We buy for public technical colleges and municipal transport workshops, which are short of welders.
We need a six-axis collaborative welding arm for repeat seams on small steel parts.

1. Supply 500 arms a year under a framework contract. This is a middle-priced product: price counts, but so does a long life.
2. Reach is 917 mm, from the shoulder's axis to the last wrist axis. The arm carries 5 kg there, torch and teaching equipment included. The tool flange follows ISO 9409-1-50-4-M6.
3. Every joint turns at 180°/s or more. Repeatability is ±0.05 mm.
4. It lasts 10,000 hours with the full load stretched out, at an average joint speed of 30°/s.
5. It stands anywhere on our steel welding tables, which have 28 mm holes on a 100 mm grid, and within a 450 mm circle. Two people move it without tools. It weighs at most 40 kg without the hose.
6. The table carries the welding return. No welding current may pass through the arm.
7. It takes our stock air-cooled 350 A MIG torch. The torch's barrel is 34 mm across and 43 mm long, with a 4 mm locating hole; its hose is 27 mm across. The arm welds three sides of a 150 mm square post, 300 mm high, in one run.
8. A welder teaches it by leading it by hand, and stores points without walking to the cabinet. Its state shows from every side. People stand within reach, so it must be assessed to ISO 10218-1.
9. Our cabinet gives 48 V DC at up to 20 A, a CAN FD pair, earth and two stop lines through one 17-pin M23 plug. Typical draw is 200 W. When either stop line opens, the arm holds itself and its load.
10. Sealing is IP54, among grinding dust and spatter.
11. Our technicians can exchange a joint as a unit with hand tools.

# The design

**What the stretched arm asks of the shoulder**

The rated static case is the arm held level with 5 kg at 917 mm: 5 × 9.81 × 0.917 = 45 N·m. The links add an estimated 79 N·m, so J2 bears about 124 N·m. Acceleration comes on top; I cap J2 and J3 at 200 N·m and size the structure for that.

**Choices that shape the arm**

| Choice | Taken | Alternative | Why it loses |
|---|---|---|---|
| Joint sizes | three large, three small | one large size throughout | Bought drive parts weigh 1.23 kg more per joint. Three in the wrist add 1.23 × 9.81 × (0.817 + 0.817 + 0.917) = 31 N·m. J2 then bears 155 N·m, over its gear's 140. |
| Hold on the table | three switchable magnets | bolts in the table's holes | Bolts tie the arm to 100 mm steps and need tools. |
| Force sensor | under the guiding grip only | between flange and torch | A 50 N side pull at the nozzle's tip, 417 mm in front of the torch mount's seat, gives 21 N·m. The sensor bears 10. |
| Wires | through hollow shafts | along the outside | Spatter and the welding hose would reach them. |

J2, J3 and J4 are parallel, and the wrist is offset. Each joint is a closed unit with one side port, so one design in two sizes serves all six. The upper arm is 425 mm, the forearm 392 mm and the last wrist offset 100 mm: 917 mm together.

**Torque, joint by joint**

- J2: 124 N·m through 100:1 at 70% needs 1.8 N·m and 17.7 A. The motor gives 2.4 N·m, or 168 N·m at the output. The frame 25 high-torque strain wave gear bears 140 N·m on average and 204 at peak. The wrist's frame 17 bears only 51.
- J3 carries less, on a 492 mm lever. J1 carries no gravity torque on a level table. Both use the same unit, but for J1's weaker brake.
- J4: the torch clamp's middle lies at most 367 mm from its axis. All 5 kg there gives 18 N·m, and J6's link adds about 2. The joint is rated 24 N·m, and its motor gives 35.
- J5 and J6 have levers of at most 308 and 147 mm to that point: 15 and 7 N·m.

Gear life at J2 is 10,000 h × (87/124)³ × (2000/500 rpm) = about 14,000 h. At 225°/s the motor turns at 3750 rpm, and its 0.1 V·s winding makes 39 V of the rail's 48.

J1's bearing also takes the 124 N·m as a tilting moment. Over a pitch circle near 75 mm that is 2 × 124/0.075 = 3.3 kN. One 60 × 90 × 13 crossed roller bearing takes tilt, thrust and radial load in 13 mm of length.

**Inside a joint**

The flexspline is screwed and dowelled to a solid output flange. A ring nut clamps the bearing's inner ring. The cover stands 0.3 mm off the housing, so it clamps the outer ring at any width within tolerance. A second ring nut holds the stator, whatever its stack length.

A thin tube on the output runs back through the fast shaft. It keeps the wires off that shaft and turns the output encoder's disc. One step of 19 bits is 0.011 mm at 917 mm, so the arm reads its position behind the gear's wind-up.

The spring-applied brake gives 2 N·m on the rotor, or 200 N·m through the ratio, against 124. J1's gives only 0.7 N·m, so that it slips before the magnets do. The wrist brakes give 50 N·m against 20.

**Tubes and link joints**

At 200 N·m the 82/74 mm upper tube sees 11 MPa. The forearm tube sees 17 MPa where its bore opens to 70 mm, and up to three times that beside its pin holes. 6061-T6 yields near 240 MPa and bears near 95 MPa through 500 million reversals, so aluminium serves. The large links meet in a 100 mm spigot with ten radial M4 screws. In torsion each carries 200/(0.05 × 10) = 400 N; in bending the worst takes 4 × 200/(10 × 0.1) = 800 N. A rubber band covers the ring of screws.

**Standing on a live table**

Each magnet pulls 270 kg, or 2.65 kN, on thick clean steel. When the arm tips over the line between two magnets, the third holds on a lever of 238 mm: 632 N·m against 200.

A 1 mm laminate sheet lies under the foot, and each M8 bolt runs in a laminate bush and cup washer. At 14 N·m a bolt pulls 14/(0.2 × 0.008) = 8.7 kN. A hardened steel washer spreads this over 302 mm² of laminate: 29 MPa.

**Materials and processes at 500 arms a year**

| Pieces | Material | Process and what it asks |
|---|---|---|
| Housings, 3 + 3 | A356 | gravity die cast; 1,500 of each size share a die; seats bored |
| Elbow bend | A356 | gravity die cast round a sand core; 4 mm wall |
| Foot | A356 | sand cast round a core; cheap tooling for one a set |
| Upper tube, forearm tube and sleeve, wrist spacer, head, motor carriers, brake plates, bearing covers | 6061-T6 | turned, then drilled or milled |
| Output flanges, tool flange | 7075-T6 | turned; they hold loaded threads |
| Ring nuts; rotor shafts | C45; 42CrMo4 | turned |
| Caps | PC-ABS V0 | injection moulded, with draft |
| Base frame, torch mount, grip | 6061-T6 | milled |
| Foot insulator, cup washers, bushes | phenolic laminate | milled; bushes turned |
| Light ring, key mat | silicone | pressed |
| Hose holder bands | stainless 304 | laser cut, bent, rolled |

Motors, gears, bearings, brakes, encoder discs, magnets, force sensor and torch are bought.

**Wires and hose**

One loom runs from drive board to drive board. In the joints its wires lie loose in PTFE-lined bores of 16 and 7.8 mm. A whole turn spreads over 148 mm in a large joint, which is 2430°/m, and over 117 mm in the wrist, 3080°/m. Fine-stranded wire should bear this; I want it cycled.

One stop line feeds the gate drivers and brake switches, the other the brake coils. Opening either takes the torque off and closes all six brakes. The welding hose stays outside; the welder straps it to a rod on the forearm. I allow a 50 N pull at the rod's end.

**Teaching end**

The torch sits 147 mm beside the flange axis on a bracket, and a ceramic pin sets its turn and height. The grip with six keys stands on the force sensor, which therefore feels the hand and not the torch's weight. A translucent ring round the head shows the arm's state.

**Building and exchanging**

Each joint is built and run in on the bench. J1 goes into the foot while its underside is open. The arm then grows upward: joint, loom, radial screws, band. Caps close last, then the torch mount goes on. To exchange a joint, take off its cap, cut the ties, unplug the looms, roll back the bands and undo the radial screws.

**Check against the brief**

- Reach: met, 917 mm.
- Payload: met at rest, without the hose's pull. J2 bears 124 of 140 N·m with 5 kg at the last wrist axis, and 5 × 9.81 × 1.184 + 79 = 137 N·m with all of it at the torch clamp. The 137 counts only once the links are weighed, for their 79 N·m is an estimate. Torch, sensor and grip use about 3 of the 5 kg. Another 5 kg on top of them would exceed the rated torque. So would the hose if it hung the full 50 N on its rod, 630 mm from J2: that adds 50 × 0.63 = 32 N·m. The instructions therefore have the hose hung from above for work at full stretch.
- Speed: met by motor and voltage, 225°/s against 180. One large joint at 140 N·m and full speed needs 140 × 3.93/0.7/48 = 16.4 A before winding losses, so the controller shares out the 20 A when several joints work hard.
- Repeatability: to be tested.
- Life: without the hose's pull, J2's gear lasts about 14,000 h by calculation, or 10,000 h with all 5 kg at the torch clamp, if the links are no heavier than estimated. Bearings, seals and wires are to be tested.
- Footprint: met, about 382 of 450 mm over the outermost screw heads.
- Mass: 33.5 kg estimated; to be weighed. The magnets switch by hand, so moving it needs no tools.
- Mating sizes: met. The flange has four M6 on a 50 mm circle, the clamp has a 34 mm bore and is 42 mm long on the torch's 43 mm barrel, and the socket is a 17-pin M23.
- Hold on the table: missed, for one magnet left off lets the arm tip. Each handle needs a latch, and an insulated switch that opens a stop line. How the latch holds the bought handle, and how the switch's wires reach the foot without bridging its insulator, has to be worked out. With all three magnets on, twist is the weak side: at a friction of 0.15 they hold 3 × 2650 × 0.15 × 0.159 = 190 N·m, under the 200 of J2's cap and the 2 × 100/0.7 = 286 at which its brake slips. The controller therefore caps J1 at 100 N·m, and J1's brake slips at 0.7 × 100/0.7 = 100 N·m when the arm drives the gear backwards. That holds until the magnets' pull falls to 100/190 = 53%. It is to be tested over the 28 mm holes and on dirty plate, where they pull less; if the test finds too little, cap and brake come down further. The price is slower starts and stops, and a brake too weak for J2's 124 N·m, so the housings must be stamped J1 or J2/J3; the model doesn't show this yet.
- Welding current: the foot is insulated; to be tested with spatter and dust on the sheet's edge. At the other end only the torch's own sheath insulates it; to be tested too. The locating pin reaches 4 mm into the torch, where a steel one could bridge the sheath, so it is ceramic.
- Three sides of the post: the planned weld bends J3 furthest, to 92° from the straight arm, against a limit of 160°; to be tested with the hose on. The hose stops the joints long before their own limits, and the table stops J2.
- Visible state: the ring runs all round the head, but wrist, sensor and torch can hide it; the working poses have to be checked, and a second light added where it is lost. Storing points: the grip's six keys are wired for it; to be tested with the controller. Hand teaching: missed. ISO 10218-1: to be assessed. Leading the arm by hand calls for a three-position enabling switch and an emergency stop at the grip, which has neither. Their place on it has to be worked out, and a way for their wires, since all four cores of the grip's lead are taken. With people in reach the controller also limits speed and contact force, which costs cycle time; the assessment must set both limits.
- Power: 124 N·m at 30°/s is 65 W, or 93 W through the gear, which leaves room for winding losses and electronics. To be tested.
- Stop: the brakes' ratings exceed the static load; to be tested, and J1's run-on first, since its weaker brake takes longer to stop the stretched arm. J2's and J3's brakes slip only at 286 N·m when the arm drives the gear backwards, over the gear's peak of 204 and the 200 for which the structure is sized; what a stop at full speed puts on them is to be measured. If that is over 200, both brakes need weaker springs, which must still hold J2's 137 N·m.
- IP54: gaskets, seals and bands are in place; to be tested, also with spatter on the rubber bands and plastic caps.
- Joint exchange: met for J1 to J3. In the wrist the power contacts must be drawn from their plug before the loom passes the bore; the small extraction tool for this comes in the box.
- Price: not costed.

One more point is open: the torch clamp's sloping flanks leave its four screw heads about three quarters of their seat. Before release the flanks must start 12 mm above the split, level with the seats, instead of 8.

The magnets' latches and switches and the grip's enabling switch and emergency stop are not in the model below yet. They hold up its release, as do the controller's limits for people in reach.

design.py (build123d, millimetres) builds the pieces and their assembly, and ends with product, the parts list, where each made piece names the folder of its shop programs. Its other words: bodies: what moves as one, the first standing still; joins: how the copies of a body hold; joints: a tree, each at 0 in the pose drawn; couples: gears, screws, belts and cables; cables: drawn only; order: each copy with the way it comes from, and how far; show: about six seconds of the product at work; stands: false if it is held, hung or bolted down; mounted: what a wall, door or bench holds; beside: lies by the product; yearly: how many are made in a year; spec: the ratings, loads, sizes and flows of such a product; drives: what moves each axis; tools: tool points with their payload; harnesses: wires and cables with their ends, holds and runs, cut to length. Part 1 of 3:

FILE: design.py
"""Six-axis collaborative welding arm, 5 kg, 917 mm reach, on a magnetic base."""

from collections import defaultdict
from functools import cache
from math import cos, radians, sin, tan
from typing import NamedTuple

from build123d import *


# ---------------------------------------------------------------- Links and pose
BASE_H = 50  # table to the foot's sole
SHOULDER_H = 122  # sole to J2
UPPER_ARM = 425
FOREARM = 392
ELBOW_OFFSET = 131  # upper arm to forearm, along J3
WRIST_OFFSET = 125  # forearm to J5, along J4
FLANGE_OUT = 105  # J5 to the tool face
ELBOW_ANGLE = 61.5
WRIST_ANGLE = 8.5
ELBOW_RANGE = 160
JOINT_RANGE = 360
JOINT_SPEED = 225
RATIO = 100
J1_CAP, J1_BRAKE = 100, 0.7  # N m at the output, and on the rotor: both stay well under the magnets' hold in twist

# ---------------------------------------------------------------- Joints
# A joint's z runs from its output to its cap, and its side port looks along +x.
GAP = 1  # turning gap between two links
RIM_SLANT = 22  # the cap's rim is highest over the port
GASKET_T, GASKET_GAP = 2, 1.35  # self-adhesive closed-cell foam, squeezed by a third
CAP_LAND = 2.3  # the cap's lip lies this far over the housing's rim
LEAD_IN = 0.5
SLIP = 0.04  # clearance of spigots and pilots
BONDED = 0.03  # clearance of seats that take retaining compound
NIP = 0.3  # a clamping cover stays this far off its housing, which is more than the clamped ring's width can be short
BAND_GRIP = 0.2  # a band's bore lies this far under its seat
LINER_GRIP = 0.1  # a cable tube's liner is this much larger than its bore
POWER, SIGNALS = ("PE",) * 2 + ("GND",) * 4 + ("+48V",) * 4, ("CAN_H", "CAN_L", "+48V_GATES", "+48V_BRAKES")  # a loom's two plugs, by pin
MOTOR_CONSTANT, GEAR_EFFICIENCY = 0.1, 0.7  # N m an amp, and volts at one radian a second
TOOL_BUS = ("+24V", "RS485_A", "GND", "RS485_B")
WRIST_SUPPLY, TOOL_SUPPLY = "+48V_WRIST", "+24V_TOOL"  # the rails beyond their fuses
WRIST_POWER = tuple(net.replace("+48V", WRIST_SUPPLY) for net in POWER)
BOARD_T = 1.6
SOCKET_PEGS = (1.7, 10, 3.7)  # of a lying Nano-Fit 2x5 socket: hole, spacing, ahead of its middle
ENCODER_T, ENCODER_GAP, ENCODER_SCREW = 4, 1.4, (2, 4)  # code discs: thickness, distance from the board, set screw
ENCODER_SETTING = 1  # a code disc slides this far either way on its seat, and is set to a gauge
STANDOFF, CAP_POST, PLATE_T, PLATE_PILOT = 6, 5, 5, 1.5
STATOR_PITCH, STATOR_TAKE_UP = 1, 1  # the stator's nut: its pitch, and how far its thread runs on past the stack's end
RETAINER_T, RETAINER_LAP = 0.5, 2  # the ring under the cam's bearing
BRAKE_DISC_Z, BRAKE_DISC_T, BRAKE_PLAY = 2, 3, 0.1  # the disc lies this far up the brake, and up its flats
BRACKET_T, BRACKET_ARM, BRACKET_BEND = 1, 5, 1
TAB_W, TAB_HEAD, HUB_TAB, PORT_TAB = 4, (6.5, 1.2), 6, 10  # the tabs to which the looms are tied
TIE_MOUNT, TIE_BRIDGE, TIE_SLOT = (12.5, 2), (7, 5, 2.6), (3.5, 1.3)  # a cable tie mount's sole, its bridge and the slot under it
NUT_SLOT = 4  # for a face spanner


class JointSize:
    """One size of joint: its named sizes, and the levels along z and the angles that follow from them."""

    def __init__(self, **sizes):
        self.__dict__.update(sizes)
        self.r = self.d / 2
        self.bend = self.port - self.band_w - 1  # radius on which the barrel sweeps into the port
        self.z_face = GAP - self.seam
        self.z_roller = self.z_face + LEAD_IN + self.cover_t
        self.z_seat = self.z_roller + self.roller[2]
        self.z_cup = self.z_seat + self.nut_t
        self.z_spline = self.z_cup + self.cup_l
        self.z_web = self.z_spline + self.spline_w / 2
        self.z_carrier = self.z_spline + self.spline_w
        self.z_ball = self.z_carrier + RETAINER_T
        self.z_shaft = self.z_ball + self.ball[2]
        self.z_inner_ball = self.z_shaft - 2 - self.inner_ball[2]
        self.z_floor = self.z_shaft + 1
        self.z_stack = self.z_floor + 1 + self.winding
        self.z_rotor = self.z_stack - 2
        self.z_hub = self.z_rotor + self.rotor_seat
        self.z_nut = self.z_stack + self.stack
        self.z_plate = self.z_nut + self.winding + 1
        self.z_brake = self.z_plate + PLATE_T
        self.z_board = self.z_brake + self.pillar_h
        self.z_parts = self.z_board + BOARD_T
        self.z_motor_disc = self.z_board - ENCODER_GAP - ENCODER_T
        self.z_output_disc = self.z_parts + ENCODER_GAP
        self.z_bracket = self.z_parts + STANDOFF
        self.z_boss = self.z_bracket + BRACKET_T + CAP_POST
        self.z_tube = self.z_face - 2
        self.z_tube_top = self.z_output_disc + ENCODER_T
        self.tube_end = self.inner_ball[0] - 0.3
        self.stator_nut = (self.stator[1] - 2 * self.stator_rim + 1, self.stator[1] + STATOR_PITCH, self.winding - 1)  # bore, thread, height
        self.phase_amps = round(self.rated / (RATIO * GEAR_EFFICIENCY * MOTOR_CONSTANT), 1)
        self.relief = min(self.roller[1] - 8, self.seal[1])  # clears the main bearing's inner ring
        self.hub_pcd = (self.ball[0] + self.inner_ball[1]) / 2
        self.socket_r = (self.board_d + self.encoder_d) / 4
        self.port_tab = self.board_d / 2 - self.notch + 3
        self.key_angle = self.post_angle + 60  # a key reaches the code discs' set screws here
        self.window_angle = self.post_angle + 180  # a finger reaches the brake's plug here


# Screw rings are (count, size, length), class 12.9 with threadlocker; bearings are (bore, outside, width).
# The motor's leads rise at lead_angle, and their socket lies under the board at motor_angle: its radius, how far its mouth lies ahead of that angle, its height.
# The gear sets are of the high-torque series (CSG type), with its own output screws. Frame 25 bears 140 N m on average and 204 at peak,
# and lasts 10,000 hours with 87 N m at 2000 rpm; frame 17 has 51, 70 and 31. Through 100 to 1 at 70%, the motors give 168 and 35 N m without end.
LARGE = JointSize(
    name="Large", d=116, seam=68.5, port=77, band_w=12, band_t=1.5,
    rim=43, crown=92, dome=160, dome_shift=8, cap_edge=10, cap_draft=3.5, lip=2, lip_h=8, post_r=48, post_angle=90,
    wall=4, cap_wall=2.8, spigot=100, spigot_bore=82, port_bore=92, port_screws=(10, 4, 16), bell=62,
    roller=(60, 90, 13), cover_d=109, cover_t=7, cover_pcd=99, cover_screws=(8, 4, 12), seal=(70, 78, 5), nut_d=66, nut_t=4.2, nut_pitch=1,
    cup_d=63.5, cup_l=22, cup_room=67, boss=(40, 6), boss_pcd=30, cup_screws=(8, 6, 16), cup_pin=(4, 12), pin_pcd=34,
    spline_d=85, spline_w=10, spline_pcd=75, spline_screws=(16, 4, 25), ball=(50, 65, 7), inner_ball=(20, 32, 7), rear_ball=(30, 37, 4),
    stator=(63, 85), stack=23, winding=5.5, stator_rim=2.2, rotor_bore=51, rotor_seat=17, shaft_bore=22, shaft_flats=27,
    shaft_end=26, shaft_screws=(4, 3, 30), tube_bore=17, liner_bore=16, tube_neck=19.7, carrier_d=101, plate_d=104,
    plate_pcd=93, plate_screw=(3, 12), brake=(72, 16), brake_pcd=65, brake_screws=(3, 3, 20),
    pillar_w=30, pillar_bore=84, pillar_h=24.5, post=3, post_af=5.5, board_d=104, notch=10, encoder_d=56, pole_pairs=64,
    loom=5.6, power_wire="AWG20 PTFE flex", power_angles=(280, 52), hub_loops=(62, 62), port_loops=(32, 24),
    phase_wire="AWG12 PTFE", lead_angle=126, motor_angle=150, motor_plug="MR60", motor_socket=(39.5, 2.5, 8.2), motor_leads=36, brake_leads=40,
    gear=25, gear_nm=140, rated=140, peak=200, motor_nm=2.4, brake_nm=2, bearing_no=6804)
SMALL = JointSize(
    name="Small", d=77, seam=46, port=54, band_w=9, band_t=1,
    rim=34, crown=80, dome=120, dome_shift=8, cap_edge=5, cap_draft=2, lip=1.8, lip_h=6, post_r=30.5, post_angle=60,
    wall=3, cap_wall=2.6, spigot=67, spigot_bore=55, port_bore=61, port_screws=(8, 3, 10), bell=40,
    roller=(30, 55, 10), cover_d=71, cover_t=5, cover_pcd=63, cover_screws=(8, 3, 8), seal=(38, 48, 4), nut_d=38, nut_t=3, nut_pitch=0.75,
    cup_d=43.2, cup_l=21.6, cup_room=45.5, boss=(27.2, 4), boss_pcd=19, cup_screws=(6, 5, 12), cup_pin=(3, 8), pin_pcd=21.5,
    spline_d=60, spline_w=6.5, spline_pcd=54, spline_screws=(12, 3, 16), ball=(30, 42, 7), inner_ball=(10, 19, 5), rear_ball=(17, 23, 4),
    stator=(43, 60), stack=10, winding=4.5, stator_rim=1.8, rotor_bore=33, rotor_seat=14, shaft_bore=12, shaft_flats=15,
    shaft_end=14.5, shaft_screws=(4, 2, 25), tube_bore=8.4, liner_bore=7.8, tube_neck=9.9, carrier_d=69, plate_d=69,
    plate_pcd=65, plate_screw=(2, 10), brake=(45, 12), brake_pcd=41, brake_screws=(3, 2, 16),
    pillar_w=14, pillar_bore=54, pillar_h=18, post=2.5, post_af=4.5, board_d=67, notch=7, encoder_d=30, pole_pairs=32,
    loom=4.4, power_wire="AWG24 PTFE flex", power_angles=(243, 33), hub_loops=(36, 40), port_loops=(29, 28),
    phase_wire="AWG20 PTFE", lead_angle=100, motor_angle=132, motor_plug="MR30", motor_socket=(25, 4.2, 5.5), motor_leads=26, brake_leads=30,
    gear=17, gear_nm=51, rated=24, peak=54, motor_nm=0.5, brake_nm=0.5, bearing_no=6800)

# ---------------------------------------------------------------- Base
MAGNET_ANGLES = (90, 210, 330)
MAGNET_R, MAGNET_SIZE = 159, (52, 75, 56)  # to its middle; radial, across, high
MAGNET_SCREWS = (40, 10, 30)  # radial spacing, and the two heights
HANDLE_D, HANDLE_L, HANDLE_Z, HANDLE_BOLT = 19, 50, 96, (4, 7, 16)  # its cross bolt: size, head, height over the magnet
FRAME_FLAT, FRAME_PAD_R, FRAME_BLEND = 100, 96, 4
FRAME_LOW, FRAME_TOP = 1, 40
FORK_T, FORK_BACK, FORK_CORNER, FORK_PANEL = 7, 126, 6.5, (27, 26, 1)
ARCH_R, ARCH_H = 106, 19
FOOT_D, FOOT_RIM, FOOT_PCD, FOOT_SEAT, FOOT_RELIEF = 182, 21, 150, 13, (72, 1.5)
FOOT_H = SHOULDER_H - LARGE.seam
FOOT_BLEND, FOOT_SPOT = 8, (28.5, 6)  # between rim and cone; the bolts' counterbores
INSULATOR_T = 1  # keeps the earthed arm off the table, which is the welding return
FRAME_H = BASE_H - INSULATOR_T
BUSH_BORE, BUSH_D, BUSH_L, BUSH_SUNK = 8.5, 12, 14, 3.5  # insulating bushes round the foot's bolts, sunk in the frame
CUP_WASHER, CUP_FLOOR = (24, 28, 8.5), 3  # insulating washers with a rim: inside, outside, height
STEEL_WASHER, ANCHOR_L = (8.4, 23, 4), 35  # DIN 6340 M8, and the bolt's length
FOOT_RIB, EARTH_X = ((16, 11, 15), (50, 12, 12)), 38  # a rib inside, by corner and size, for the loom's tie and the earth screw
FOOT_POCKET = (20, 1.5)  # a bolt pocket lies over each pad: radius of its corner, and round its floor
FOOT_BOSS = (74, 76, 39.5, 10)  # connector boss: face, width, height, top corners
FOOT_COVER, FOOT_RECESS, FOOT_COVER_PCD = (130.4, 2), (131, 4.5), 122  # diameters with thickness and depth
FOOT_RING, FOOT_RING_STEP = (110, 2), (114, 1.5)  # the cover's O-ring and its step
FOOT_HOLLOW, INLET_Z = 108, 21
INLET, TOOL_SOCKET = (20, 12, 25, 23, 22, 22), (10, 12, 12, 10, 3, 7)  # thread, its length, across flats, coupling, its length and depth

# ---------------------------------------------------------------- Arms
UPPER_TUBE_D, UPPER_TUBE_BORE, FLARE_L, FLARE_RIM = 82, 74, 35, 2
FLARE = LARGE.r - UPPER_TUBE_D / 2
FLARE_R = ((FLARE_L - FLARE_RIM) ** 2 + FLARE ** 2) / (2 * FLARE)
FORE_TUBE_D, FORE_TUBE_BORE, FORE_SEAT = 76, 68, (70, 25)  # bonded seat: diameter and length
FORE_PIN = (5, 8)  # clocks and secures each bonded seat, on top of the arm
BEND_RISE, BEND_FULL, SLEEVE_L = 68, 2.25, 2
BEND_PORT = ELBOW_OFFSET - LARGE.seam
FORE_TUBE_L = FOREARM - SMALL.port - SLEEVE_L - BEND_RISE
SPACER_L = WRIST_OFFSET - SMALL.seam - SMALL.port
BOND = 0.1
UPPER_TIES, FORE_TIES = 190, 180  # between the two tie mounts in each tube
HOLDER_AT, HOLDER_W, HOLDER_T, LINER_T, LINER_SQUEEZE = 205, 25, 2.5, 5, 0.3
HOLDER_EAR, HOLDER_SCREW, HOLDER_GAP, HOLDER_TURN, ROD_L = 66, 57, 7, 13, 80

# ---------------------------------------------------------------- Tool end
# The tool's z leaves the flange face, and its y points to the torch.
HEAD_Z = SMALL.seam - FLANGE_OUT
LIGHT_Z, LIGHT_H = -22, 5
LIGHT_FREE, HEAD_BOSS = 5.7, 5.6  # the ring before it is squeezed; the bosses inside it that carry the tool flange
HEAD_PCD, HEAD_TURN, HEAD_FITTING_Z, HEAD_FLAT = 69, 6, -41, 37.5
BUTTON_ANGLES, BUTTON_DEPTH, SOCKET_ANGLE = (25, 102), 12, 250
ISO_D, ISO_PCD, ISO_RECESS, ISO_L = 63, 50, 31.5, 10  # ISO 9409-1-50-4-M6
TOOL_FLOOR, TOOL_POST_R, TOOL_POST_ANGLE, TOOL_POST, TIE_POST, TOOL_BOARD_D = -13, 17, 70, 5, 15, 58
DOWEL, PLATE_DOWEL, INDEX_OUT = (4, 12), (4, 20), 4  # in the torch mount; how far the index pin enters the torch
ADAPTER_D, ADAPTER_L, ADAPTER_PAD, LOCK_L = ISO_D, 46, (32, 36), 16
BRACKET_W, BRACKET_THICK, BRACKET_TAIL, BRACKET_KNEE, BRACKET_RISE, BRACKET_DROP = 30, 18, 33, 106, 102, 45
SENSOR_PLATE = (76, 10)
SENSOR_D, SENSOR_L, SENSOR_PCD, SENSOR_MARK = 84, 37, 64, 60
GRIP_FLANGE = (77, 10)
GRIP_W, GRIP_L, GRIP_FRONT, GRIP_BACK, GLAND_AT = 48, 88, 18, -12, (-6, 16)
GRIP_CORNER, GRIP_BLEND = 4, 3  # its long edges, and those round its free end
LID_EDGE, LID_CROWN = 1.5, 10  # the arched back: its thickness at the sides and in the middle
GRIP_POCKET, GRIP_WALL, LID_SEAT, LID_GASKET_T, LID_GAP = (40, 71), 6, 3, 1, 0.8
GRIP_Z = ADAPTER_L + SENSOR_PLATE[1] + SENSOR_L + GRIP_FLANGE[1]
KEYPAD, KEYPAD_Z, KEY_PITCH, KEY_D, KEY_HOLE = (40, 32), 56, (13, 14), 7, 7.8
GRIP_BUTTON_Z, KEY_BOARD, KEY_POST, KEY_PROUD = 16, (38, 44), 5, 1.5
MAT, MAT_WEB, MAT_RIM, SWITCH_H = (38, 30), 0.6, (2, 5.7), 4.3  # the key mat; its rim, by width and free height
TORCH_AT, TORCH_TILT = (147, 166), 10  # middle of the clamp: y, z
CLAMP_L, CLAMP_W, CLAMP_BORE, CLAMP_BACK, CLAMP_FRONT, CLAMP_SLIT = 42, 54, 34, 28, 23, 1
SADDLE_SCREWS = [(x, z) for x in (7.5, -7.5) for z in (-10, 12)]
NECK_D, NECK_L, NECK_R, NECK_BEND, NOZZLE_L = 19, 144, 90, 36, 86
HOSE_D, BOOT_TOP, BOOT_SEAM, BOOT_SLOTS, TORCH_SCREW = 27, -235, -113, (7, 20, 12.7), (4.5, 1.5)  # slots: count, the first from the top, pitch
POST_AT, POST_SIZE, POST_LID = (-120, -662), (150, 300), 10  # the workpiece

# ---------------------------------------------------------------- Standard sizes
PITCH = {2: 0.4, 2.5: 0.45, 3: 0.5, 4: 0.7, 5: 0.8, 6: 1, 8: 1.25}
CLEAR = {2: 2.4, 2.5: 2.9, 3: 3.4, 4: 4.5, 5: 5.5, 6: 6.6, 8: 9}
CAP_HEAD = {2: 3.8, 2.5: 4.5, 3: 5.5, 4: 7, 5: 8.5, 6: 10}
BUTTON_HEAD = {2.5: (4.7, 1.4), 3: (5.7, 1.65), 8: (14, 4.4)}
HEX_KEY = {2: 1.5, 2.5: 2, 3: 2.5, 4: 3, 5: 4, 6: 5, 8: 6}
SUNK_HEAD, SUNK = 2.24, 0.3  # a countersunk head over its shank, and how far it lies under the face

UP = (Align.CENTER, Align.CENTER, Align.MIN)
DOWN = (Align.CENTER, Align.CENTER, Align.MAX)


# ================================================================ Sketches and holes
def outline(*corners, plane=Plane.XZ):
    """A face through corners (u, v); a third number chamfers that corner."""
    points = []
    for before, corner, after in zip(corners[-1:] + corners[:-1], corners, corners[1:] + corners[:1]):
        at = Vector(*corner[:2])
        points += [at + (Vector(*to[:2]) - at).normalized() * corner[2] for to in (before, after)] if len(corner) > 2 else [at]
    return plane * Face(Wire.make_polygon(points))


def annulus(bore, d, z0, z1, edge=0):
    """The half section of a plain ring."""
    corners = [(bore / 2, z0), (d / 2, z0), (d / 2, z1), (bore / 2, z1)]
    return outline(*[(*c, edge) if edge and c[0] else c for c in corners])


def axial(pcd, z, count, start=0, down=False):
    """Places on a bolt circle, with z out of the face."""
    return [Rot(0, 0, start + 360 * k / count) * Pos(pcd / 2, 0, z) * Rot(180 * down, 0, 0) for k in range(count)]


def radial(r, z, angles):
    """Places round a barrel, with z pointing outward."""
    return [Rot(0, 0, a) * Pos(r, 0, z) * Rot(0, 90, 0) for a in angles]


def facing(way, *points):
    return [Location(Plane(p, z_dir=way)) for p in points]


class Holes(NamedTuple):
    """A pattern of like holes. Each goes down the z of its place."""

    places: list
    d: float
    depth: float
    tap: float = 0  # pitch
    blind: bool = False
    ream: bool = False
    cbore: tuple = (0, 0)  # diameter, depth
    csink: float = 0

    def seats(self):
        """Where the screws of this pattern bear."""
        return [p * Pos(0, 0, -SUNK if self.csink else -self.cbore[1]) for p in self.places]


def tapped(places, size, depth, blind=True):
    return Holes(places, size, depth, tap=PITCH[size], blind=blind)


def cleared(places, size, depth, sunk=0):
    return Holes(places, CLEAR[size], depth, cbore=(CAP_HEAD[size] + 0.5, sunk) if sunk else (0, 0))


def reamed(places, d, depth, blind=True):
    return Holes(places, d, depth, blind=blind, ream=True)


def countersunk(places, size, depth):
    return Holes(places, CLEAR[size], depth, csink=SUNK_HEAD * size + 2 * SUNK)


def drill(*patterns):
    """Cuts hole patterns from the part that is being built."""
    for h in patterns:
        with Locations(*h.places):
            Cylinder(h.d / 2, h.depth, align=DOWN, mode=Mode.SUBTRACT)
            if h.tap and h.blind:
                Cylinder((h.d - h.tap) / 2, h.depth + 2 * h.tap, align=DOWN, mode=Mode.SUBTRACT)
            if h.cbore[0]:
                Cylinder(h.cbore[0] / 2, h.cbore[1], align=DOWN, mode=Mode.SUBTRACT)
            if h.csink:
                with Locations((0, 0, 0.5)):
                    Cone(h.d / 4, h.csink / 2 + 0.5, h.csink / 2 + 0.5 - h.d / 4, align=DOWN, mode=Mode.SUBTRACT)


# ================================================================ Link to link: a spigot in a port, radial screws, a band
def screw_angles(s):
    return [360 * (k + 0.5) / s.port_screws[0] for k in range(s.port_screws[0])]


def port_holes(s, mouth):
    """The screw holes of a port; mouth lies in its face, with z outward."""
    places = [mouth * p for p in radial(s.r - s.band_t, -s.band_w / 2, screw_angles(s))]
    return countersunk(places, s.port_screws[1], s.r - s.spigot / 2)


def spigot_holes(s, z):
    return tapped(radial(s.spigot / 2, z, screw_angles(s)), s.port_screws[1], (s.spigot - s.spigot_bore) / 2 + 0.5, blind=False)


def spigot_corners(s, z, way):
    """The outside of a spigot whose root lies at z, from its tip back."""
    r = (s.spigot - SLIP) / 2
    return [(s.spigot_bore / 2, z + way * s.band_w, LEAD_IN), (r, z + way * s.band_w, LEAD_IN), (r, z - way * 0.1)]


@cache
def port_cut(s):
    """What is machined from a port: the spigot's bore and the band's step."""
    with BuildPart() as cut:
        revolve(outline((0, -s.band_w), (s.spigot / 2, -s.band_w), (s.spigot / 2, 0, LEAD_IN), (s.r - s.band_t, 0),
                        (s.r - s.band_t, -s.band_w), (s.r + 1, -s.band_w), (s.r + 1, 1), (0, 1)), Axis.Z)
    return cut.part


def make_band(s):
    with BuildPart() as band:
        revolve(annulus(s.d - 2 * (s.band_t + BAND_GRIP), s.d, 0.2 - s.band_w, -0.1), Axis.Z)
    return band.part


def make_gap_ring(s):
    with BuildPart() as ring:
        revolve(annulus(s.spigot + 0.6, s.d - 0.4, 0, GAP - 0.2), Axis.Z)
    return ring.part


# ================================================================ Joint: housing and cap
def side_port(s):
    return Pos(s.port, 0, 0) * Rot(0, 90, 0)


def rim_plane(s):
    return Plane(Pos(0, 0, s.rim) * Rot(0, -RIM_SLANT, 0))


@cache
def tee(r, bend, low, high, out):
    """A barrel along z that sweeps both ways into a port along x."""
    with BuildPart() as body:
        with BuildSketch(Plane.XY.offset(-bend)):
            Circle(r)
            split(bisect_by=Plane.YZ, keep=Keep.BOTTOM)
        extrude(amount=2 * bend)
        with BuildSketch(Plane.XZ):
            with BuildLine():
                CenterArc((bend, bend), bend, 180, 90)
                CenterArc((bend, -bend), bend, 90, 90)
                Line((0, -bend), (0, bend))
            make_face()
        extrude(amount=r, both=True)
        for side in (1, -1):
            with BuildSketch(Plane.XY.offset(side * bend)):
                Circle(r)
                split(bisect_by=Plane.YZ)
            revolve(axis=Axis((bend, 0, side * bend), (0, -side, 0)), revolution_arc=90)
        for end, length in ((Plane.XY, high), (Plane.YX, -low), (Plane.YZ, out)):
            with Locations(end.offset(bend)):
                Cylinder(r, length - bend, align=UP)
    return body.part


@cache
def housing_room(s):
    """The cored hollow: over the web that carries the gear, and round it to the port."""
    neck = s.r + 2
    with BuildPart() as room:
        add(tee(s.r - s.wall, s.bend, -s.port, s.crown, s.port))
        extrude(outline((-s.r, s.z_web), (0.72 * s.r, s.z_web), (0.72 * s.r, s.z_cup), (neck, s.z_cup), (neck, s.crown), (-s.r, s.crown)),
                amount=s.r, both=True, mode=Mode.INTERSECT)
        with Locations((0, 0, s.z_web)):
            Cylinder(s.cover_d / 2, s.port, align=DOWN, mode=Mode.SUBTRACT)
        with Locations(Plane.YZ.offset(neck - 1)):
            Cylinder(s.port_bore / 2, s.port - neck + 16, align=UP)
    return room.part


def housing_holes(s):
    return {"cover": tapped(axial(s.cover_pcd, s.z_roller + NIP, s.cover_screws[0], down=True), s.cover_screws[1], s.cover_screws[2] - 1),
            "spline": tapped(axial(s.spline_pcd, s.z_spline, s.spline_screws[0]), s.spline_screws[1], s.spline_screws[2] - s.spline_w - 2),
            "port": port_holes(s, side_port(s))}


@cache
def make_housing(s):
    relief, recess = s.relief / 2, s.z_roller + NIP
    with BuildPart() as housing:
        add(tee(s.r, s.bend, s.z_face, s.crown, s.port))
        split(bisect_by=rim_plane(s), keep=Keep.BOTTOM)
        add(housing_room(s), mode=Mode.SUBTRACT)
        # Seats of the cover, the crossed roller bearing and the circular spline
        revolve(outline((0, s.z_face - 1), (s.r, s.z_face - 1), (s.r, s.z_face), (s.cover_d / 2, s.z_face, LEAD_IN), (s.cover_d / 2, recess),
                        (s.roller[1] / 2, recess, LEAD_IN), (s.roller[1] / 2, s.z_seat), (relief, s.z_seat), (relief, s.z_seat + 1),
                        (s.cup_room / 2, s.z_seat + 1), (s.cup_room / 2, s.z_spline), (s.spline_d / 2, s.z_spline),
                        (s.spline_d / 2, s.z_web - LEAD_IN), (s.spline_d / 2 + 1, s.z_web + LEAD_IN), (0, s.z_web + LEAD_IN)), Axis.Z, mode=Mode.SUBTRACT)
        with Locations(side_port(s)):
            add(port_cut(s), mode=Mode.SUBTRACT)
        drill(*housing_holes(s).values())
    return housing.part


@cache
def cap_body(s, wall=0):
    """The cap's outside, or with a wall its inside: a drafted cone under an off-centre dome, and a lip along the rim."""
    rim = rim_plane(s).offset(GASKET_GAP)
    low = s.rim - s.r * tan(radians(RIM_SLANT)) - 5
    r, high = s.r + 0.8 - wall, s.crown - low + 1
    lip_r = s.r - CAP_LAND if wall else s.r + s.lip + 0.4
    with BuildPart() as lip:
        with Locations((0, 0, low)):
            Cone(lip_r, lip_r - high * tan(radians(1)), high, align=UP)
        split(bisect_by=rim.offset(s.lip_h - wall), keep=Keep.BOTTOM)
        if not wall:
            fillet(lip.edges().filter_by(GeomType.ELLIPSE), 1)
    with BuildPart() as body:
        with Locations((0, 0, low)):
            Cone(r, r - high * tan(radians(s.cap_draft)), high, rotation=(0, 0, s.window_angle if wall else 0), align=UP)
        with Locations((-s.dome_shift, 0, s.crown - s.dome)):
            Sphere(s.dome - wall, rotation=(90, 0, 0), mode=Mode.INTERSECT)
        fillet(body.faces().filter_by(GeomType.SPHERE).edges(), s.cap_edge - wall)
        add(lip.part)
        split(bisect_by=rim.offset(-1 if wall else 0))
    return body.part


def posts(s, z):
    return axial(2 * s.post_r, z, 3, s.post_angle)


@cache
def cap_room(s):
    """The cap's inside, less the three screw bosses that stand against its wall."""
    r = BUTTON_HEAD[s.post][0] / 2 + 1.5 + 0.6 * s.cap_wall
    with BuildPart() as room:
        add(cap_body(s, s.cap_wall))
        with Locations(*[p * Pos(1, 0) for p in posts(s, s.z_boss)]):
            Cone(r, r + 0.5, s.crown - s.z_boss, align=UP, mode=Mode.SUBTRACT)
    return room.part


@cache
def cap_wells(s):
    r, seat, hole = BUTTON_HEAD[s.post][0] / 2 + 0.5, s.cap_wall, CLEAR[s.post] / 2
    with BuildPart() as well:
        revolve(outline((0, 0), (hole, 0), (hole + 0.05, seat), (r, seat), (r + 0.5, seat + 20), (0, seat + 20)), Axis.Z)
    return [p * well.part for p in posts(s, s.z_boss)]


@cache
def make_cap(s):
    with BuildPart() as cap:
        add(cap_body(s))
        add(cap_room(s), mode=Mode.SUBTRACT)
        add(cap_wells(s), mode=Mode.SUBTRACT)
    return cap.part


def make_cap_gasket(s):
    stretch = 1 / cos(radians(RIM_SLANT))
    with BuildPart() as gasket:
        with BuildSketch():
            Ellipse((s.r + 1.2) * stretch, s.r + 1.2)
            Ellipse((s.r - s.wall + 0.6) * stretch, s.r - s.wall + 0.6, mode=Mode.SUBTRACT)
        extrude(amount=GASKET_T)
    return gasket.part


# ================================================================ Joint: made pieces inside
def cover_holes(s):
    count, size, _ = s.cover_screws
    return cleared(axial(s.cover_pcd, s.z_roller - s.cover_t, count, down=True), size, s.cover_t, sunk=size + 0.2)


def make_bearing_cover(s):
    z0, z1, r, lip = s.z_roller - s.cover_t, s.z_roller, s.cover_d / 2 - 0.05, s.seal[0] / 2 + 1
    with BuildPart() as cover:
        revolve(outline((lip, z0), (r, z0), (r, z1, LEAD_IN), (s.seal[1] / 2, z1, 0.3), (s.seal[1] / 2, z1 - s.seal[2]), (lip, z1 - s.seal[2])), Axis.Z)
        drill(cover_holes(s))
    return cover.part


def cup_pins(s, z):
    return axial(s.pin_pcd, z, 2, 180 / s.cup_screws[0])


def flange_holes(s):
    count, size, length = s.cup_screws
    return {"cup": tapped(axial(s.boss_pcd, s.z_cup, count), size, length - s.boss[1] + 2),
            "pins": reamed(cup_pins(s, s.z_cup), s.cup_pin[0], s.cup_pin[1] - s.boss[1] + 0.5),
            "spigot": tapped(spigot_holes(s, -s.seam - s.band_w / 2).places, s.port_screws[1], (s.spigot - s.spigot_bore) / 2 + 2)}


def make_output_flange(s):
    """A solid disc under a hub that runs through the main bearing to the flexspline; the looms leave by a bell mouth."""
    back, tube = s.z_face - 0.1, s.inner_ball[0] / 2
    with BuildPart() as flange:
        revolve(outline(spigot_corners(s, -s.seam, -1)[1], ((s.spigot - SLIP) / 2, back), (s.seal[0] / 2, back, LEAD_IN), (s.seal[0] / 2, s.z_roller, LEAD_IN),
                        (s.roller[0] / 2, s.z_roller), (s.roller[0] / 2, s.z_cup, LEAD_IN), (tube, s.z_cup, LEAD_IN), (tube, s.z_tube),
                        (s.liner_bore / 2, s.z_tube), (s.liner_bore / 2, s.z_tube - 3, 2), (s.bell / 2, -s.seam - s.band_w)), Axis.Z)
        drill(*flange_holes(s).values())
    return flange.part


def make_cable_tube(s):
    """Centres the flexspline, and is necked beside the heads of its screws."""
    seat, neck, free, end = (s.inner_ball[0] - BONDED) / 2, s.tube_neck / 2, s.inner_ball[0] / 2 - 0.05, (s.tube_end - SLIP) / 2
    boss, step, top = s.z_cup + s.boss[1], s.z_output_disc - ENCODER_SETTING, s.z_tube_top
    with BuildPart() as tube:
        revolve(outline((s.tube_bore / 2, s.z_tube), (end, s.z_tube), (seat, s.z_tube + 1), (seat, boss - 1), (neck, boss), (neck, s.z_inner_ball - 2), (seat, s.z_inner_ball - 1),
                        (seat, s.z_shaft), (free, s.z_shaft + 1), (free, step), (end, step), (end, top), (s.tube_bore / 2, top)), Axis.Z)
    return tube.part


def make_tube_liner(s):
    """The loom's wires slide on it as they twist; it stands on a ledge of the output flange."""
    with BuildPart() as liner:
        revolve(annulus(s.liner_bore, s.tube_bore + LINER_GRIP, s.z_tube, s.z_tube_top), Axis.Z)
    return liner.part


def make_ring_nut(bore, d, height, z):
    with BuildPart() as nut:
        revolve(annulus(bore, d, z, z + height), Axis.Z)
        with Locations(*axial(0, z + height, 4)[:2]):
            Box(2 * d, NUT_SLOT, height / 3, align=DOWN, mode=Mode.SUBTRACT)
    return nut.part


def make_bearing_nut(s):
    """Clamps the main bearing's inner ring, whatever its width; secured with threadlocker."""
    return make_ring_nut(s.roller[0], s.nut_d, s.nut_t, s.z_seat)


def make_stator_nut(s):
    """Clamps the stack in the carrier, whatever its length; secured with threadlocker."""
    return make_ring_nut(*s.stator_nut, s.z_nut)


def make_bearing_retainer(s):
    """Lies between circular spline and carrier, and shuts the cam's bearing in against the carrier's lip."""
    with BuildPart() as retainer:
        with BuildSketch():
            Circle(s.spline_d / 2 - 0.15)
            Circle(s.ball[1] / 2 - RETAINER_LAP, mode=Mode.SUBTRACT)
            with PolarLocations(s.spline_pcd / 2, s.spline_screws[0]):
                Circle(CLEAR[s.spline_screws[1]] / 2, mode=Mode.SUBTRACT)
        extrude(amount=RETAINER_T)
    return retainer.part


def plate_screws(s, z):
    """One on each side of each pillar."""
    return [p for side in (1, -1) for p in axial(s.plate_pcd, z, 3, s.post_angle + 24 * side)]


def carrier_holes(s):
    count, size, _ = s.spline_screws
    return [Holes(axial(s.spline_pcd, s.z_stack, count), CLEAR[size], s.z_stack - s.z_carrier, cbore=(CAP_HEAD[size] + 0.3, s.z_stack - s.z_floor + size + 1)),
            tapped(plate_screws(s, s.z_plate), s.plate_screw[0], s.plate_screw[1] - PLATE_T + 1)]


def carrier_blank(s, bore):
    """The motor carrier as turned, with that bore for the stator's nut; over the thread it centres the brake plate."""
    r, low, top, seat, mouth = s.carrier_d / 2, s.z_carrier - 2, s.z_plate, s.stator[1] / 2 + 0.025, s.stator_nut[1] / 2
    shoulder, ball = s.stator[1] / 2 - s.stator_rim + 1.1, s.ball[1] / 2 + 0.015
    with BuildPart() as blank:
        revolve(outline((s.spline_d / 2, low, LEAD_IN), (r, low, LEAD_IN), (r, top, 0.3), (mouth, top, 0.3), (mouth, top - PLATE_PILOT - 0.3), (seat, top - PLATE_PILOT - 0.8),
                        (seat, s.z_stack), (shoulder, s.z_stack), (shoulder, s.z_floor), (ball - 1.5, s.z_floor), (ball - 1.5, s.z_shaft), (ball, s.z_shaft),
                        (ball, s.z_ball, 0.3), (s.spline_d / 2, s.z_ball)), Axis.Z)
        revolve(annulus(0, bore, s.z_nut - STATOR_TAKE_UP, top), Axis.Z, mode=Mode.SUBTRACT)
    return blank.part


def make_motor_carrier(s):
    """The stator slides in with thermal paste, and comes out again to free the screws under it. The brake plate seats on the end face."""
    with BuildPart() as carrier:
        add(carrier_blank(s, s.stator_nut[1]))
        drill(*carrier_holes(s))
    return carrier.part


def shaft_holes(s):
    return cleared(axial(s.hub_pcd, s.z_hub, s.shaft_screws[0], 45), s.shaft_screws[1], s.z_hub - s.z_shaft)


def make_rotor_shaft(s):
    bore, r, end = s.shaft_bore / 2, s.rear_ball[0] / 2, (s.shaft_end - SLIP) / 2
    pilot, seat, top = (s.inner_ball[1] - SLIP) / 2, (s.rotor_bore - BONDED) / 2, s.z_motor_disc + ENCODER_T
    step = s.z_motor_disc - ENCODER_SETTING
    with BuildPart() as shaft:
        revolve(outline((bore, s.z_shaft - 1.8), (pilot, s.z_shaft - 1.8, 0.3), (pilot, s.z_shaft), (seat + 1.5, s.z_shaft, 1), (seat + 1.5, s.z_rotor),
                        (seat, s.z_rotor), (seat, s.z_hub, LEAD_IN), (r + 0.8, s.z_hub), (r + 0.8, s.z_plate), (r, s.z_plate), (r, s.z_brake), (r - 0.05, s.z_brake + 1),
                        (r - 0.05, step, 0.3), (end, step), (end, top, 0.3), (bore, top)), Axis.Z)
        with Locations(*axial(s.shaft_flats + 4, s.z_brake, 2)):  # two flats drive the brake disc, and run on past it so that it floats onto both friction faces
            Box(4, 2 * r, s.pillar_h, align=UP, mode=Mode.SUBTRACT)
        drill(shaft_holes(s))
    return shaft.part


def plate_holes(s):
    return {"carrier": cleared(plate_screws(s, s.z_brake), s.plate_screw[0], PLATE_T),
            "brake": tapped(axial(s.brake_pcd, s.z_brake, 3, s.post_angle), s.brake_screws[1], PLATE_T, blind=False), "board": tapped(posts(s, s.z_board), s.post, 8)}


@cache
def plate_blank(s):
    """The brake plate as turned: below, its pilot in the carrier and the rear bearing's seat; above, a wall round the brake."""
    r, pilot, low, seat = s.plate_d / 2, (s.stator_nut[1] - SLIP) / 2, s.z_plate - PLATE_PILOT, s.rear_ball[1] / 2
    clear, shoulder = s.stator_nut[0] / 2, s.z_plate + s.rear_ball[2] + NIP
    with BuildPart() as blank:
        revolve(outline((clear, low), (pilot, low, 0.3), (pilot, s.z_plate), (r, s.z_plate), (r, s.z_board), (s.pillar_bore / 2, s.z_board), (s.pillar_bore / 2, s.z_brake),
                        (seat - 0.8, s.z_brake), (seat - 0.8, shoulder), (seat, shoulder), (seat, s.z_plate, 0.3), (clear, s.z_plate)), Axis.Z)
    return blank.part


def make_brake_plate(s):
    """Three broad pillars are left of the wall. They hold the board rigid against the code discs, and carry its heat to the housing."""
    with BuildPart() as plate:
        add(plate_blank(s))
        with BuildSketch(Plane.XY.offset(s.z_brake)):
            Circle(s.d)
            with PolarLocations(s.r / 2, 3, s.post_angle):
                Rectangle(s.r, s.pillar_w, mode=Mode.SUBTRACT)
        extrude(amount=s.pillar_h, mode=Mode.SUBTRACT)
        with BuildSketch(Plane.XY.offset(s.z_brake)):
            with PolarLocations(s.plate_d / 2, 1, s.lead_angle):  # way for the motor's leads
                SlotOverall(s.plate_d - s.stator[0], 10)
            with Locations((s.board_d / 2, 0)):  # way for the loom and its plugs, under the board's notch
                Circle(s.notch)
        extrude(amount=s.z_stack - s.z_brake, mode=Mode.SUBTRACT)
        drill(*plate_holes(s).values())
    return plate.part


def make_drive_board(s):
    with BuildPart() as board:
        with BuildSketch():
            Circle(s.board_d / 2)
            Circle(s.inner_ball[0] / 2 + 0.6, mode=Mode.SUBTRACT)
            with Locations((s.board_d / 2, 0)):  # the loom from the port passes here
                Circle(s.notch, mode=Mode.SUBTRACT)
            with Locations(*posts(s, 0)):
                Circle(s.post / 2 + 0.1, mode=Mode.SUBTRACT)
            if s is LARGE:
                hole, apart, ahead = SOCKET_PEGS
                with PolarLocations(s.socket_r, 2, s.power_angles[0], s.power_angles[1] - s.power_angles[0], endpoint=True), Locations((apart / 2, -ahead), (-apart / 2, -ahead)):
                    Circle(hole / 2, mode=Mode.SUBTRACT)
        extrude(amount=BOARD_T)
    return board.part


def bracket_tabs(s):
    """Each tab: x of its bend's start, the way it runs along x before the bend, and its straight length. The hub's turns up, the port's down."""
    reach = BRACKET_BEND + BRACKET_T
    return (s.loom / 2 + reach, -1, HUB_TAB), (s.port_tab - reach, 1, PORT_TAB)


def bracket_plan(s):
    """The flat of the cable bracket without its tabs: a ring that the plugs pass, and three arms."""
    eye = s.inner_ball[0] / 2 + 6
    (hub, *_), (port, *_) = bracket_tabs(s)
    with BuildSketch() as plan:
        Circle(eye + 3.5)
        with PolarLocations(s.post_r / 2, 3, s.post_angle):
            Rectangle(s.post_r, BRACKET_ARM)
        Circle(eye, mode=Mode.SUBTRACT)
        with Locations(((hub + port) / 2, 0)):
            Rectangle(port - hub, TAB_W)
        with Locations(*posts(s, 0)):
            Circle(s.post / 2 + 1.7)
            Circle(s.post / 2 + 0.1, mode=Mode.SUBTRACT)
    return plan.sketch


def tab_plan(length):
    """A tab along x, whose head keeps the ties on."""
    with BuildSketch() as tab:
        Rectangle(length, TAB_W, align=(Align.MIN, Align.CENTER))
        with Locations((length, 0)):
            Rectangle(*TAB_HEAD[::-1], align=(Align.MAX, Align.CENTER))
    return tab.sketch


def make_cable_bracket(s):
    """Holds one loom over the hollow shaft, and the other in the board's notch."""
    r = BRACKET_BEND + BRACKET_T / 2
    with BuildPart() as bracket:
        extrude(bracket_plan(s), amount=BRACKET_T)
        for x, along, length in bracket_tabs(s):
            level = BRACKET_T / 2 - along * r
            with BuildSketch(Plane.YZ.offset(x)):
                Rectangle(TAB_W, BRACKET_T, align=(Align.CENTER, Align.MIN))
            revolve(axis=Axis((x, 0, level), (0, 1, 0)), revolution_arc=90)
            extrude(Plane((x + along * r, 0, level), x_dir=(0, 0, -along), z_dir=(1, 0, 0)) * tab_plan(length), amount=BRACKET_T / 2, both=True)
    return bracket.part


# ================================================================ Joint: bought units
def make_ring(bore, d, height):
    with BuildPart() as ring:
        revolve(annulus(bore, d, 0, height), Axis.Z)
    return ring.part


def make_inner_ring(bearing, share=0.32):
    bore, d, width = bearing
    return make_ring(bore, bore + share * (d - bore), width)


def make_outer_ring(bearing, share=0.32):
    bore, d, width = bearing
    shield, race = (bore + share * (d - bore)) / 2 + 0.1, (d - 0.4 * (d - bore)) / 2
    with BuildPart() as ring:
        revolve(outline((shield, 0.3), (race, 0.3), (race, 0), (d / 2, 0), (d / 2, width), (race, width), (race, width - 0.3), (shield, width - 0.3)), Axis.Z)
    return ring.part


def make_lip_seal(s):
    bore, r, width = s.seal[0] / 2, s.seal[1] / 2, s.seal[2]
    with BuildPart() as seal:
        revolve(outline((bore + 1, 0), (r, 0), (r, width), (r - 1, width), (r - 1, 1), (bore + 1.8, 1), (bore + 1, width - 1), (bore, width - 1), (bore, width - 2)), Axis.Z)
    return seal.part


def cup_holes(s):
    return cleared(axial(s.boss_pcd, s.z_cup + s.boss[1], s.cup_screws[0]), s.cup_screws[1], s.boss[1])


def make_flexspline(s):
    r, boss, bore, z = s.cup_d / 2, s.boss[0] / 2, s.inner_ball[0] / 2 + 0.02, s.z_cup
    with BuildPart() as cup:
        revolve(outline((bore, z), (boss, z), (boss, z + 1), (r, z + 1, 1), (r, s.z_carrier - 0.5), (r - 0.7, s.z_carrier - 0.5), (r - 0.7, z + 1.7, 0.6),
                        (boss, z + 1.7), (boss, z + s.boss[1]), (bore, z + s.boss[1])), Axis.Z)
        drill(cup_holes(s), Holes(cup_pins(s, z + s.boss[1]), s.cup_pin[0], s.boss[1]))
    return cup.part


def make_circular_spline(s):
    with BuildPart() as spline:
        revolve(annulus(s.cup_d + 0.2, s.spline_d - 0.02, s.z_spline, s.z_carrier, 0.3), Axis.Z)
        drill(cleared(axial(s.spline_pcd, s.z_carrier, s.spline_screws[0]), s.spline_screws[1], s.spline_w))
    return spline.part


def cam_holes(s):
    return tapped(axial(s.hub_pcd, s.z_shaft, s.shaft_screws[0], 45), s.shaft_screws[1], 9)


def make_wave_generator(s):
    r, hub, bore, z = s.cup_d / 2 - 0.8, s.ball[0] / 2, s.inner_ball[1] / 2, s.z_spline + 0.5
    with BuildPart() as cam:
        revolve(outline((bore - 1, z), (r, z, LEAD_IN), (r, s.z_carrier - 0.5), (hub + 1.5, s.z_carrier - 0.5), (hub + 1.5, s.z_ball), (hub, s.z_ball),
                        (hub, s.z_shaft, 0.3), (bore, s.z_shaft, 0.3), (bore, s.z_inner_ball), (bore - 1, s.z_inner_ball)), Axis.Z)
        drill(cam_holes(s))
    return cam.part


def make_stator(s):
    with BuildPart() as stack:
        revolve(annulus(*s.stator, s.z_stack, s.z_nut), Axis.Z)
        with Locations(*axial(s.stator[0], s.z_stack, 18)):
            Box(2.4, 1.2, s.stack, align=UP, mode=Mode.SUBTRACT)
    return stack.part


def make_end_winding(s):
    with BuildPart() as winding:
        revolve(annulus(s.stator[0] + 2.6, s.stator[1] - 2 * s.stator_rim, 0, s.winding, 1), Axis.Z)
    return winding.part


def make_rotor(s):
    with BuildPart() as rotor:
        revolve(annulus(s.rotor_bore, s.stator[0] - 1.2, s.z_rotor, s.z_rotor + s.stack + 4), Axis.Z)
        with Locations(*axial(s.stator[0] - 1.2, s.z_rotor, 20)):
            Box(4, 0.5, s.stack + 4, align=UP, mode=Mode.SUBTRACT)
    return rotor.part


def brake_holes(s):
    return cleared(axial(s.brake_pcd, s.z_brake + s.brake[1], 3, s.post_angle), s.brake_screws[1], s.brake[1])


def make_brake(s):
    disc = s.z_brake + BRAKE_DISC_Z
    with BuildPart() as brake:
        revolve(annulus(s.rear_ball[0] + 2, s.brake[0], s.z_brake, s.z_brake + s.brake[1], 0.3), Axis.Z)
        revolve(annulus(0, s.brake_pcd - 5, disc - BRAKE_PLAY, disc + BRAKE_DISC_T + BRAKE_PLAY), Axis.Z, mode=Mode.SUBTRACT)
        drill(brake_holes(s))
    return brake.part


def make_brake_disc(s):
    with BuildPart() as disc:
        revolve(annulus(0, s.brake_pcd - 6, s.z_brake + BRAKE_DISC_Z, s.z_brake + BRAKE_DISC_Z + BRAKE_DISC_T), Axis.Z)
        with BuildSketch(Plane.XY.offset(s.z_brake)):
            Circle(s.rear_ball[0] / 2)
            Rectangle(s.shaft_flats + SLIP, s.d, mode=Mode.INTERSECT)
        extrude(amount=s.brake[1], mode=Mode.SUBTRACT)
    return disc.part


def disc_hole(s, bore):
    return tapped(radial(s.encoder_d / 2, ENCODER_T / 2, [s.key_angle]), ENCODER_SCREW[0], (s.encoder_d - bore) / 2 + 0.5, blind=False)


def make_code_disc(s, bore):
    """A steel hub with two tracks of fine poles on the face toward the board."""
    with BuildPart() as disc:
        revolve(annulus(bore, s.encoder_d, 0, ENCODER_T), Axis.Z)
        drill(disc_hole(s, bore))
    return disc.part


def make_tie_mount():
    """Its sole lies in a tube's bore, and the loom runs over its bridge along x."""
    width, sole = TIE_MOUNT
    with BuildPart() as mount:
        Box(width, width, sole, align=UP)
        with Locations((0, 0, FORE_TUBE_BORE / 2)):
            Cylinder(FORE_TUBE_BORE / 2, width, rotation=(0, 90, 180), mode=Mode.INTERSECT)
        with Locations((0, 0, sole)):
            Box(*TIE_BRIDGE, align=UP)
            Box(TIE_SLOT[0], width, TIE_SLOT[1], align=UP, mode=Mode.SUBTRACT)
    return mount.part


def make_standoff(size, af, length, stud):
    with BuildPart() as post:
        with BuildSketch():
            RegularPolygon(af / 2, 6, major_radius=False, rotation=30)
        extrude(amount=length)
        Cylinder(size / 2, stud, align=DOWN)
        drill(Holes([Pos(0, 0, length)], size, min(6, length - 1)))
    return post.part


def make_screw(standard, size, length):
    r, tip = size / 2, (size / 2, -length, size / 10)
    with BuildPart() as screw:
        if standard == "ISO4762":
            top = size
            revolve(outline((0, -length), tip, (r, 0), (CAP_HEAD[size] / 2, 0), (CAP_HEAD[size] / 2, top, size / 10), (0, top)), Axis.Z)
        elif standard == "ISO7380":
            d, top = BUTTON_HEAD[size]
            revolve(outline((0, -length), tip, (r, 0), (d / 2, 0), (d / 2, top), (0, top)), Axis.Z)
            fillet(screw.edges().sort_by(Axis.Z)[-1], 0.85 * top)
        elif standard == "ISO10642":
            top = 0
            revolve(outline((0, -length), tip, (r, r - SUNK_HEAD * r), (SUNK_HEAD * r, 0), (0, 0)), Axis.Z)
        else:
            top = 0
            revolve(outline((0, -length), tip, (r, 0, size / 10), (0, 0)), Axis.Z)
        if standard != "ROD":
            with BuildSketch(Plane.XY.offset(top)):
                RegularPolygon(HEX_KEY[size] / 2 if standard == "ISO4762" else 0.3 * size, 6, major_radius=False)
            extrude(amount=-0.4 * size, mode=Mode.SUBTRACT)
    return screw.part


# ================================================================ Magnetic base and foot
def magnet_screws(half_width):
    """The four places on each flank of a magnet, about its middle."""
    return [p for side in (1, -1) for p in facing((0, side, 0), *[(k * MAGNET_SCREWS[0] / 2, side * half_width, z) for k in (1, -1) for z in MAGNET_SCREWS[1:]])]


def magnet_places():
    return [Rot(0, 0, a) * Pos(MAGNET_R, 0, 0) for a in MAGNET_ANGLES]


def frame_holes():
    return [cleared([m * p for m in magnet_places() for p in magnet_screws(MAGNET_SIZE[1] / 2 + FORK_T)], 6, FORK_T),
            tapped(axial(FOOT_PCD, FRAME_H, 4, 45), 8, 24)._replace(cbore=(BUSH_D, BUSH_SUNK))]


def make_base_frame():
    tip, width = MAGNET_R + MAGNET_SIZE[0] / 2, MAGNET_SIZE[1] + 2 * FORK_T
    with BuildPart() as frame:
        with BuildSketch(Plane.XY.offset(FRAME_LOW)) as plan:
            RegularPolygon(2 * FRAME_FLAT, 3, rotation=MAGNET_ANGLES[0])
            with PolarLocations(tip / 2, 3, MAGNET_ANGLES[0]):
                Rectangle(tip, width)
            with PolarLocations(FORK_BACK + 50, 3, MAGNET_ANGLES[0]):
                RectangleRounded(100, MAGNET_SIZE[1], FORK_CORNER, mode=Mode.SUBTRACT)
            fillet(plan.vertices().sort_by_distance((0, 0, 0))[6:12], 20)
        extrude(amount=FRAME_H - FRAME_LOW)
        with Locations(*axial(2 * FRAME_PAD_R + tip, FRAME_TOP, 3, MAGNET_ANGLES[0])):  # the legs lie lower than the foot's pad
            Box(tip, tip, BASE_H, align=UP, mode=Mode.SUBTRACT)
        fillet(frame.edges().group_by(Axis.Z)[-1].sort_by_distance((0, 0, FRAME_H))[:3], FRAME_BLEND)
        with BuildSketch(Plane.XY.offset(FRAME_LOW)):  # arches between the three legs
            RegularPolygon(ARCH_R, 3, major_radius=False, rotation=MAGNET_ANGLES[0] + 180)
        extrude(amount=ARCH_H, taper=45, mode=Mode.SUBTRACT)
        with BuildSketch(*[Plane(p) for p in fork_panels()]):
            RectangleRounded(*FORK_PANEL[:2], 3.5)
        extrude(amount=-FORK_PANEL[2], mode=Mode.SUBTRACT)
        drill(*frame_holes())
    return frame.part


def fork_panels():
    """The shallow panel between the four screws of each fork plate."""
    return [m * Pos(0, side * (MAGNET_SIZE[1] / 2 + FORK_T), sum(MAGNET_SCREWS[1:]) / 2) * Rot(-90 * side, 0, 0) for m in magnet_places() for side in (1, -1)]

def magnet_holes():
    return tapped(magnet_screws(MAGNET_SIZE[1] / 2), 6, 11)


def make_magnet():
    deep, wide, high = MAGNET_SIZE
    with BuildPart() as magnet:
        Box(deep, wide, high, align=UP)
        chamfer(magnet.edges().group_by(Axis.Z)[-1], 0.8)
        with Locations((0, 0, -20)):  # groove between the two poles
            Cylinder(25, deep, rotation=(0, 90, 0), mode=Mode.SUBTRACT)
        drill(magnet_holes(), Holes(facing((1, 0, 0), (deep / 2, 30, 20), (deep / 2, -30, 20)), 5, 2),
              Holes(axial(44, high, 4, 45), 5, 2), Holes([Pos(0, 0, high)], 13, 10))
    return magnet.part


def make_magnet_handle():
    high, r, (bolt, head, rise) = MAGNET_SIZE[2], HANDLE_D / 2 - 0.5, HANDLE_BOLT
    with BuildPart() as handle:
        with Locations((0, 0, HANDLE_Z)):
            Cylinder(HANDLE_D / 2, HANDLE_L, rotation=(90, 0, 0))
        chamfer(handle.edges().filter_by(GeomType.CIRCLE), 1.5)
        revolve(outline((0, high - 10), (6.5, high - 10), (6.5, high + 9), (r, high + 9, 1), (r, HANDLE_Z), (0, HANDLE_Z)), Axis.Z)
        across = Plane((0, 0, high + rise), z_dir=(1, 0, 0))  # cross bolt: a socket head outside, a nut inside
        with Locations(across):
            Cylinder(head / 2, r + bolt, align=UP)
            Cylinder(bolt / 2, r + bolt + 1, align=DOWN)
        with BuildSketch(across):
            RegularPolygon(head / 2, 6, major_radius=False)
        extrude(amount=-r - 0.8 * bolt)
        with BuildSketch(across.offset(r + bolt)):
            RegularPolygon(HEX_KEY[bolt] / 2, 6, major_radius=False)
        extrude(amount=-bolt / 2, mode=Mode.SUBTRACT)
    return handle.part


def foot_holes():
    (_, y, z), (_, wide, high) = FOOT_RIB
    return {"bolts": Holes(axial(FOOT_PCD, FOOT_SEAT, 4, 45), BUSH_D, FOOT_SEAT, cbore=FOOT_SPOT), "port": port_holes(LARGE, Pos(0, 0, FOOT_H)),
            "earth": tapped(facing((0, 0, -1), (EARTH_X, y + wide / 2, z)), 4, high, blind=False)._replace(cbore=(wide + 3, 1.5)),
            "inlet": Holes(radial(FOOT_BOSS[0], INLET_Z, [0]), INLET[0], FOOT_BOSS[0] - FOOT_HOLLOW / 2 + 3, tap=1.5), "cover": tapped(axial(FOOT_COVER_PCD, FOOT_RECESS[1], 6, 30, down=True), 3, 5.5)}


@cache
def foot_skin():
    """The outside, before the connector's face is cut."""
    (face, width, high, round_), (corner, floor) = FOOT_BOSS, FOOT_POCKET
    neck, apart = FOOT_H - LARGE.band_w - 0.5, FOOT_RELIEF[0] + FOOT_D / 2
    with BuildPart() as pockets:
        with BuildSketch(Plane.XY.offset(FOOT_SEAT)):
            with GridLocations(apart, apart, 2, 2):
                RectangleRounded(FOOT_D / 2, FOOT_D / 2, corner)
        extrude(amount=FOOT_H, taper=-1.5)
        fillet(pockets.edges().group_by(Axis.Z)[0], floor)
    with BuildPart() as skin:
        Box(face + 4, width, high, align=(Align.MIN, Align.CENTER, Align.MIN))
        fillet(skin.edges().filter_by(Axis.X).group_by(Axis.Z)[-1], round_)
        with BuildSketch(Plane.XZ) as section:
            add(outline((0, 0), (FOOT_D / 2, 0), (FOOT_D / 2 - 0.6, FOOT_RIM), (LARGE.r, neck), (LARGE.r - 1, FOOT_H), (0, FOOT_H), plane=Plane.XY))
            fillet(section.vertices().sort_by(Axis.X)[-2], FOOT_BLEND)
        revolve(axis=Axis.Z)
        add(pockets.part, mode=Mode.SUBTRACT)
    return skin.part


@cache
def foot_room():
    """The hollow under the foot."""
    with BuildPart() as room:
        revolve(outline((0, -5), (FOOT_HOLLOW / 2, -5), (FOOT_HOLLOW / 2 - 1, 30), (LARGE.port_bore / 2 + 0.5, 36), (LARGE.port_bore / 2 - 0.5, FOOT_H + 5), (0, FOOT_H + 5)), Axis.Z)
        with Locations(FOOT_RIB[0]):
            Box(*FOOT_RIB[1], align=Align.MIN, mode=Mode.SUBTRACT)
    return room.part


def make_foot():
    with BuildPart() as foot:
        add(foot_skin())
        add(foot_room(), mode=Mode.SUBTRACT)
        split(bisect_by=Plane.YZ.offset(FOOT_BOSS[0]), keep=Keep.BOTTOM)
        with PolarLocations(0, 2, angular_range=180):  # the sole stands on four pads
            Box(2 * FOOT_D, FOOT_RELIEF[0], FOOT_RELIEF[1], align=UP, mode=Mode.SUBTRACT)
        Cylinder(FOOT_RECESS[0] / 2, FOOT_RECESS[1], align=UP, mode=Mode.SUBTRACT)
        Cylinder(FOOT_RING_STEP[0] / 2, FOOT_RECESS[1] + FOOT_RING_STEP[1], align=UP, mode=Mode.SUBTRACT)
        with Locations((0, 0, FOOT_H)):
            add(port_cut(LARGE), mode=Mode.SUBTRACT)
        drill(*foot_holes().values())
    return foot.part


def make_foot_cover():
    with BuildPart() as cover:
        with BuildSketch():
            Circle(FOOT_COVER[0] / 2)
            with PolarLocations(FOOT_COVER_PCD / 2, 6, 30):
                Circle(CLEAR[3] / 2, mode=Mode.SUBTRACT)
        extrude(amount=FOOT_COVER[1])
    return cover.part


def make_foot_insulator():
    """Covers the frame's whole pad, 5 to 20 mm beyond the foot, so that no spatter lies on bare metal beside the sole."""
    with BuildPart() as sheet:
        with BuildSketch() as plan:
            RegularPolygon(2 * FRAME_FLAT, 3, rotation=MAGNET_ANGLES[0])
            RegularPolygon(2 * FRAME_PAD_R, 3, rotation=MAGNET_ANGLES[0] + 180, mode=Mode.INTERSECT)
            fillet(plan.vertices(), FRAME_BLEND)
        extrude(amount=INSULATOR_T)
        drill(insulator_holes())
    return sheet.part


def insulator_holes():
    return Holes(axial(FOOT_PCD, INSULATOR_T, 4, 45), BUSH_D, INSULATOR_T)


def make_bolt_bush():
    """Insulates a bolt from the foot, and stands in the frame as a hollow dowel. It ends short of the steel washer, and bears no clamping force."""
    with BuildPart() as bush:
        revolve(annulus(BUSH_BORE, BUSH_D - 0.1, 0, BUSH_L, 0.3), Axis.Z)
    return bush.part


def make_cup_washer():
    """Cut from plate, so that its plies lie flat under the load. Its rim stands between the bolt and the foot."""
    inside, outside, high = CUP_WASHER
    with BuildPart() as cup:
        revolve(outline((BUSH_D / 2, 0), (outside / 2, 0), (outside / 2, high), (inside / 2, high), (inside / 2, CUP_FLOOR), (BUSH_D / 2, CUP_FLOOR)), Axis.Z)
    return cup.part


def make_o_ring(bore, cord):
    with BuildPart() as ring:
        Torus((bore + cord) / 2, cord / 2)
    return ring.part
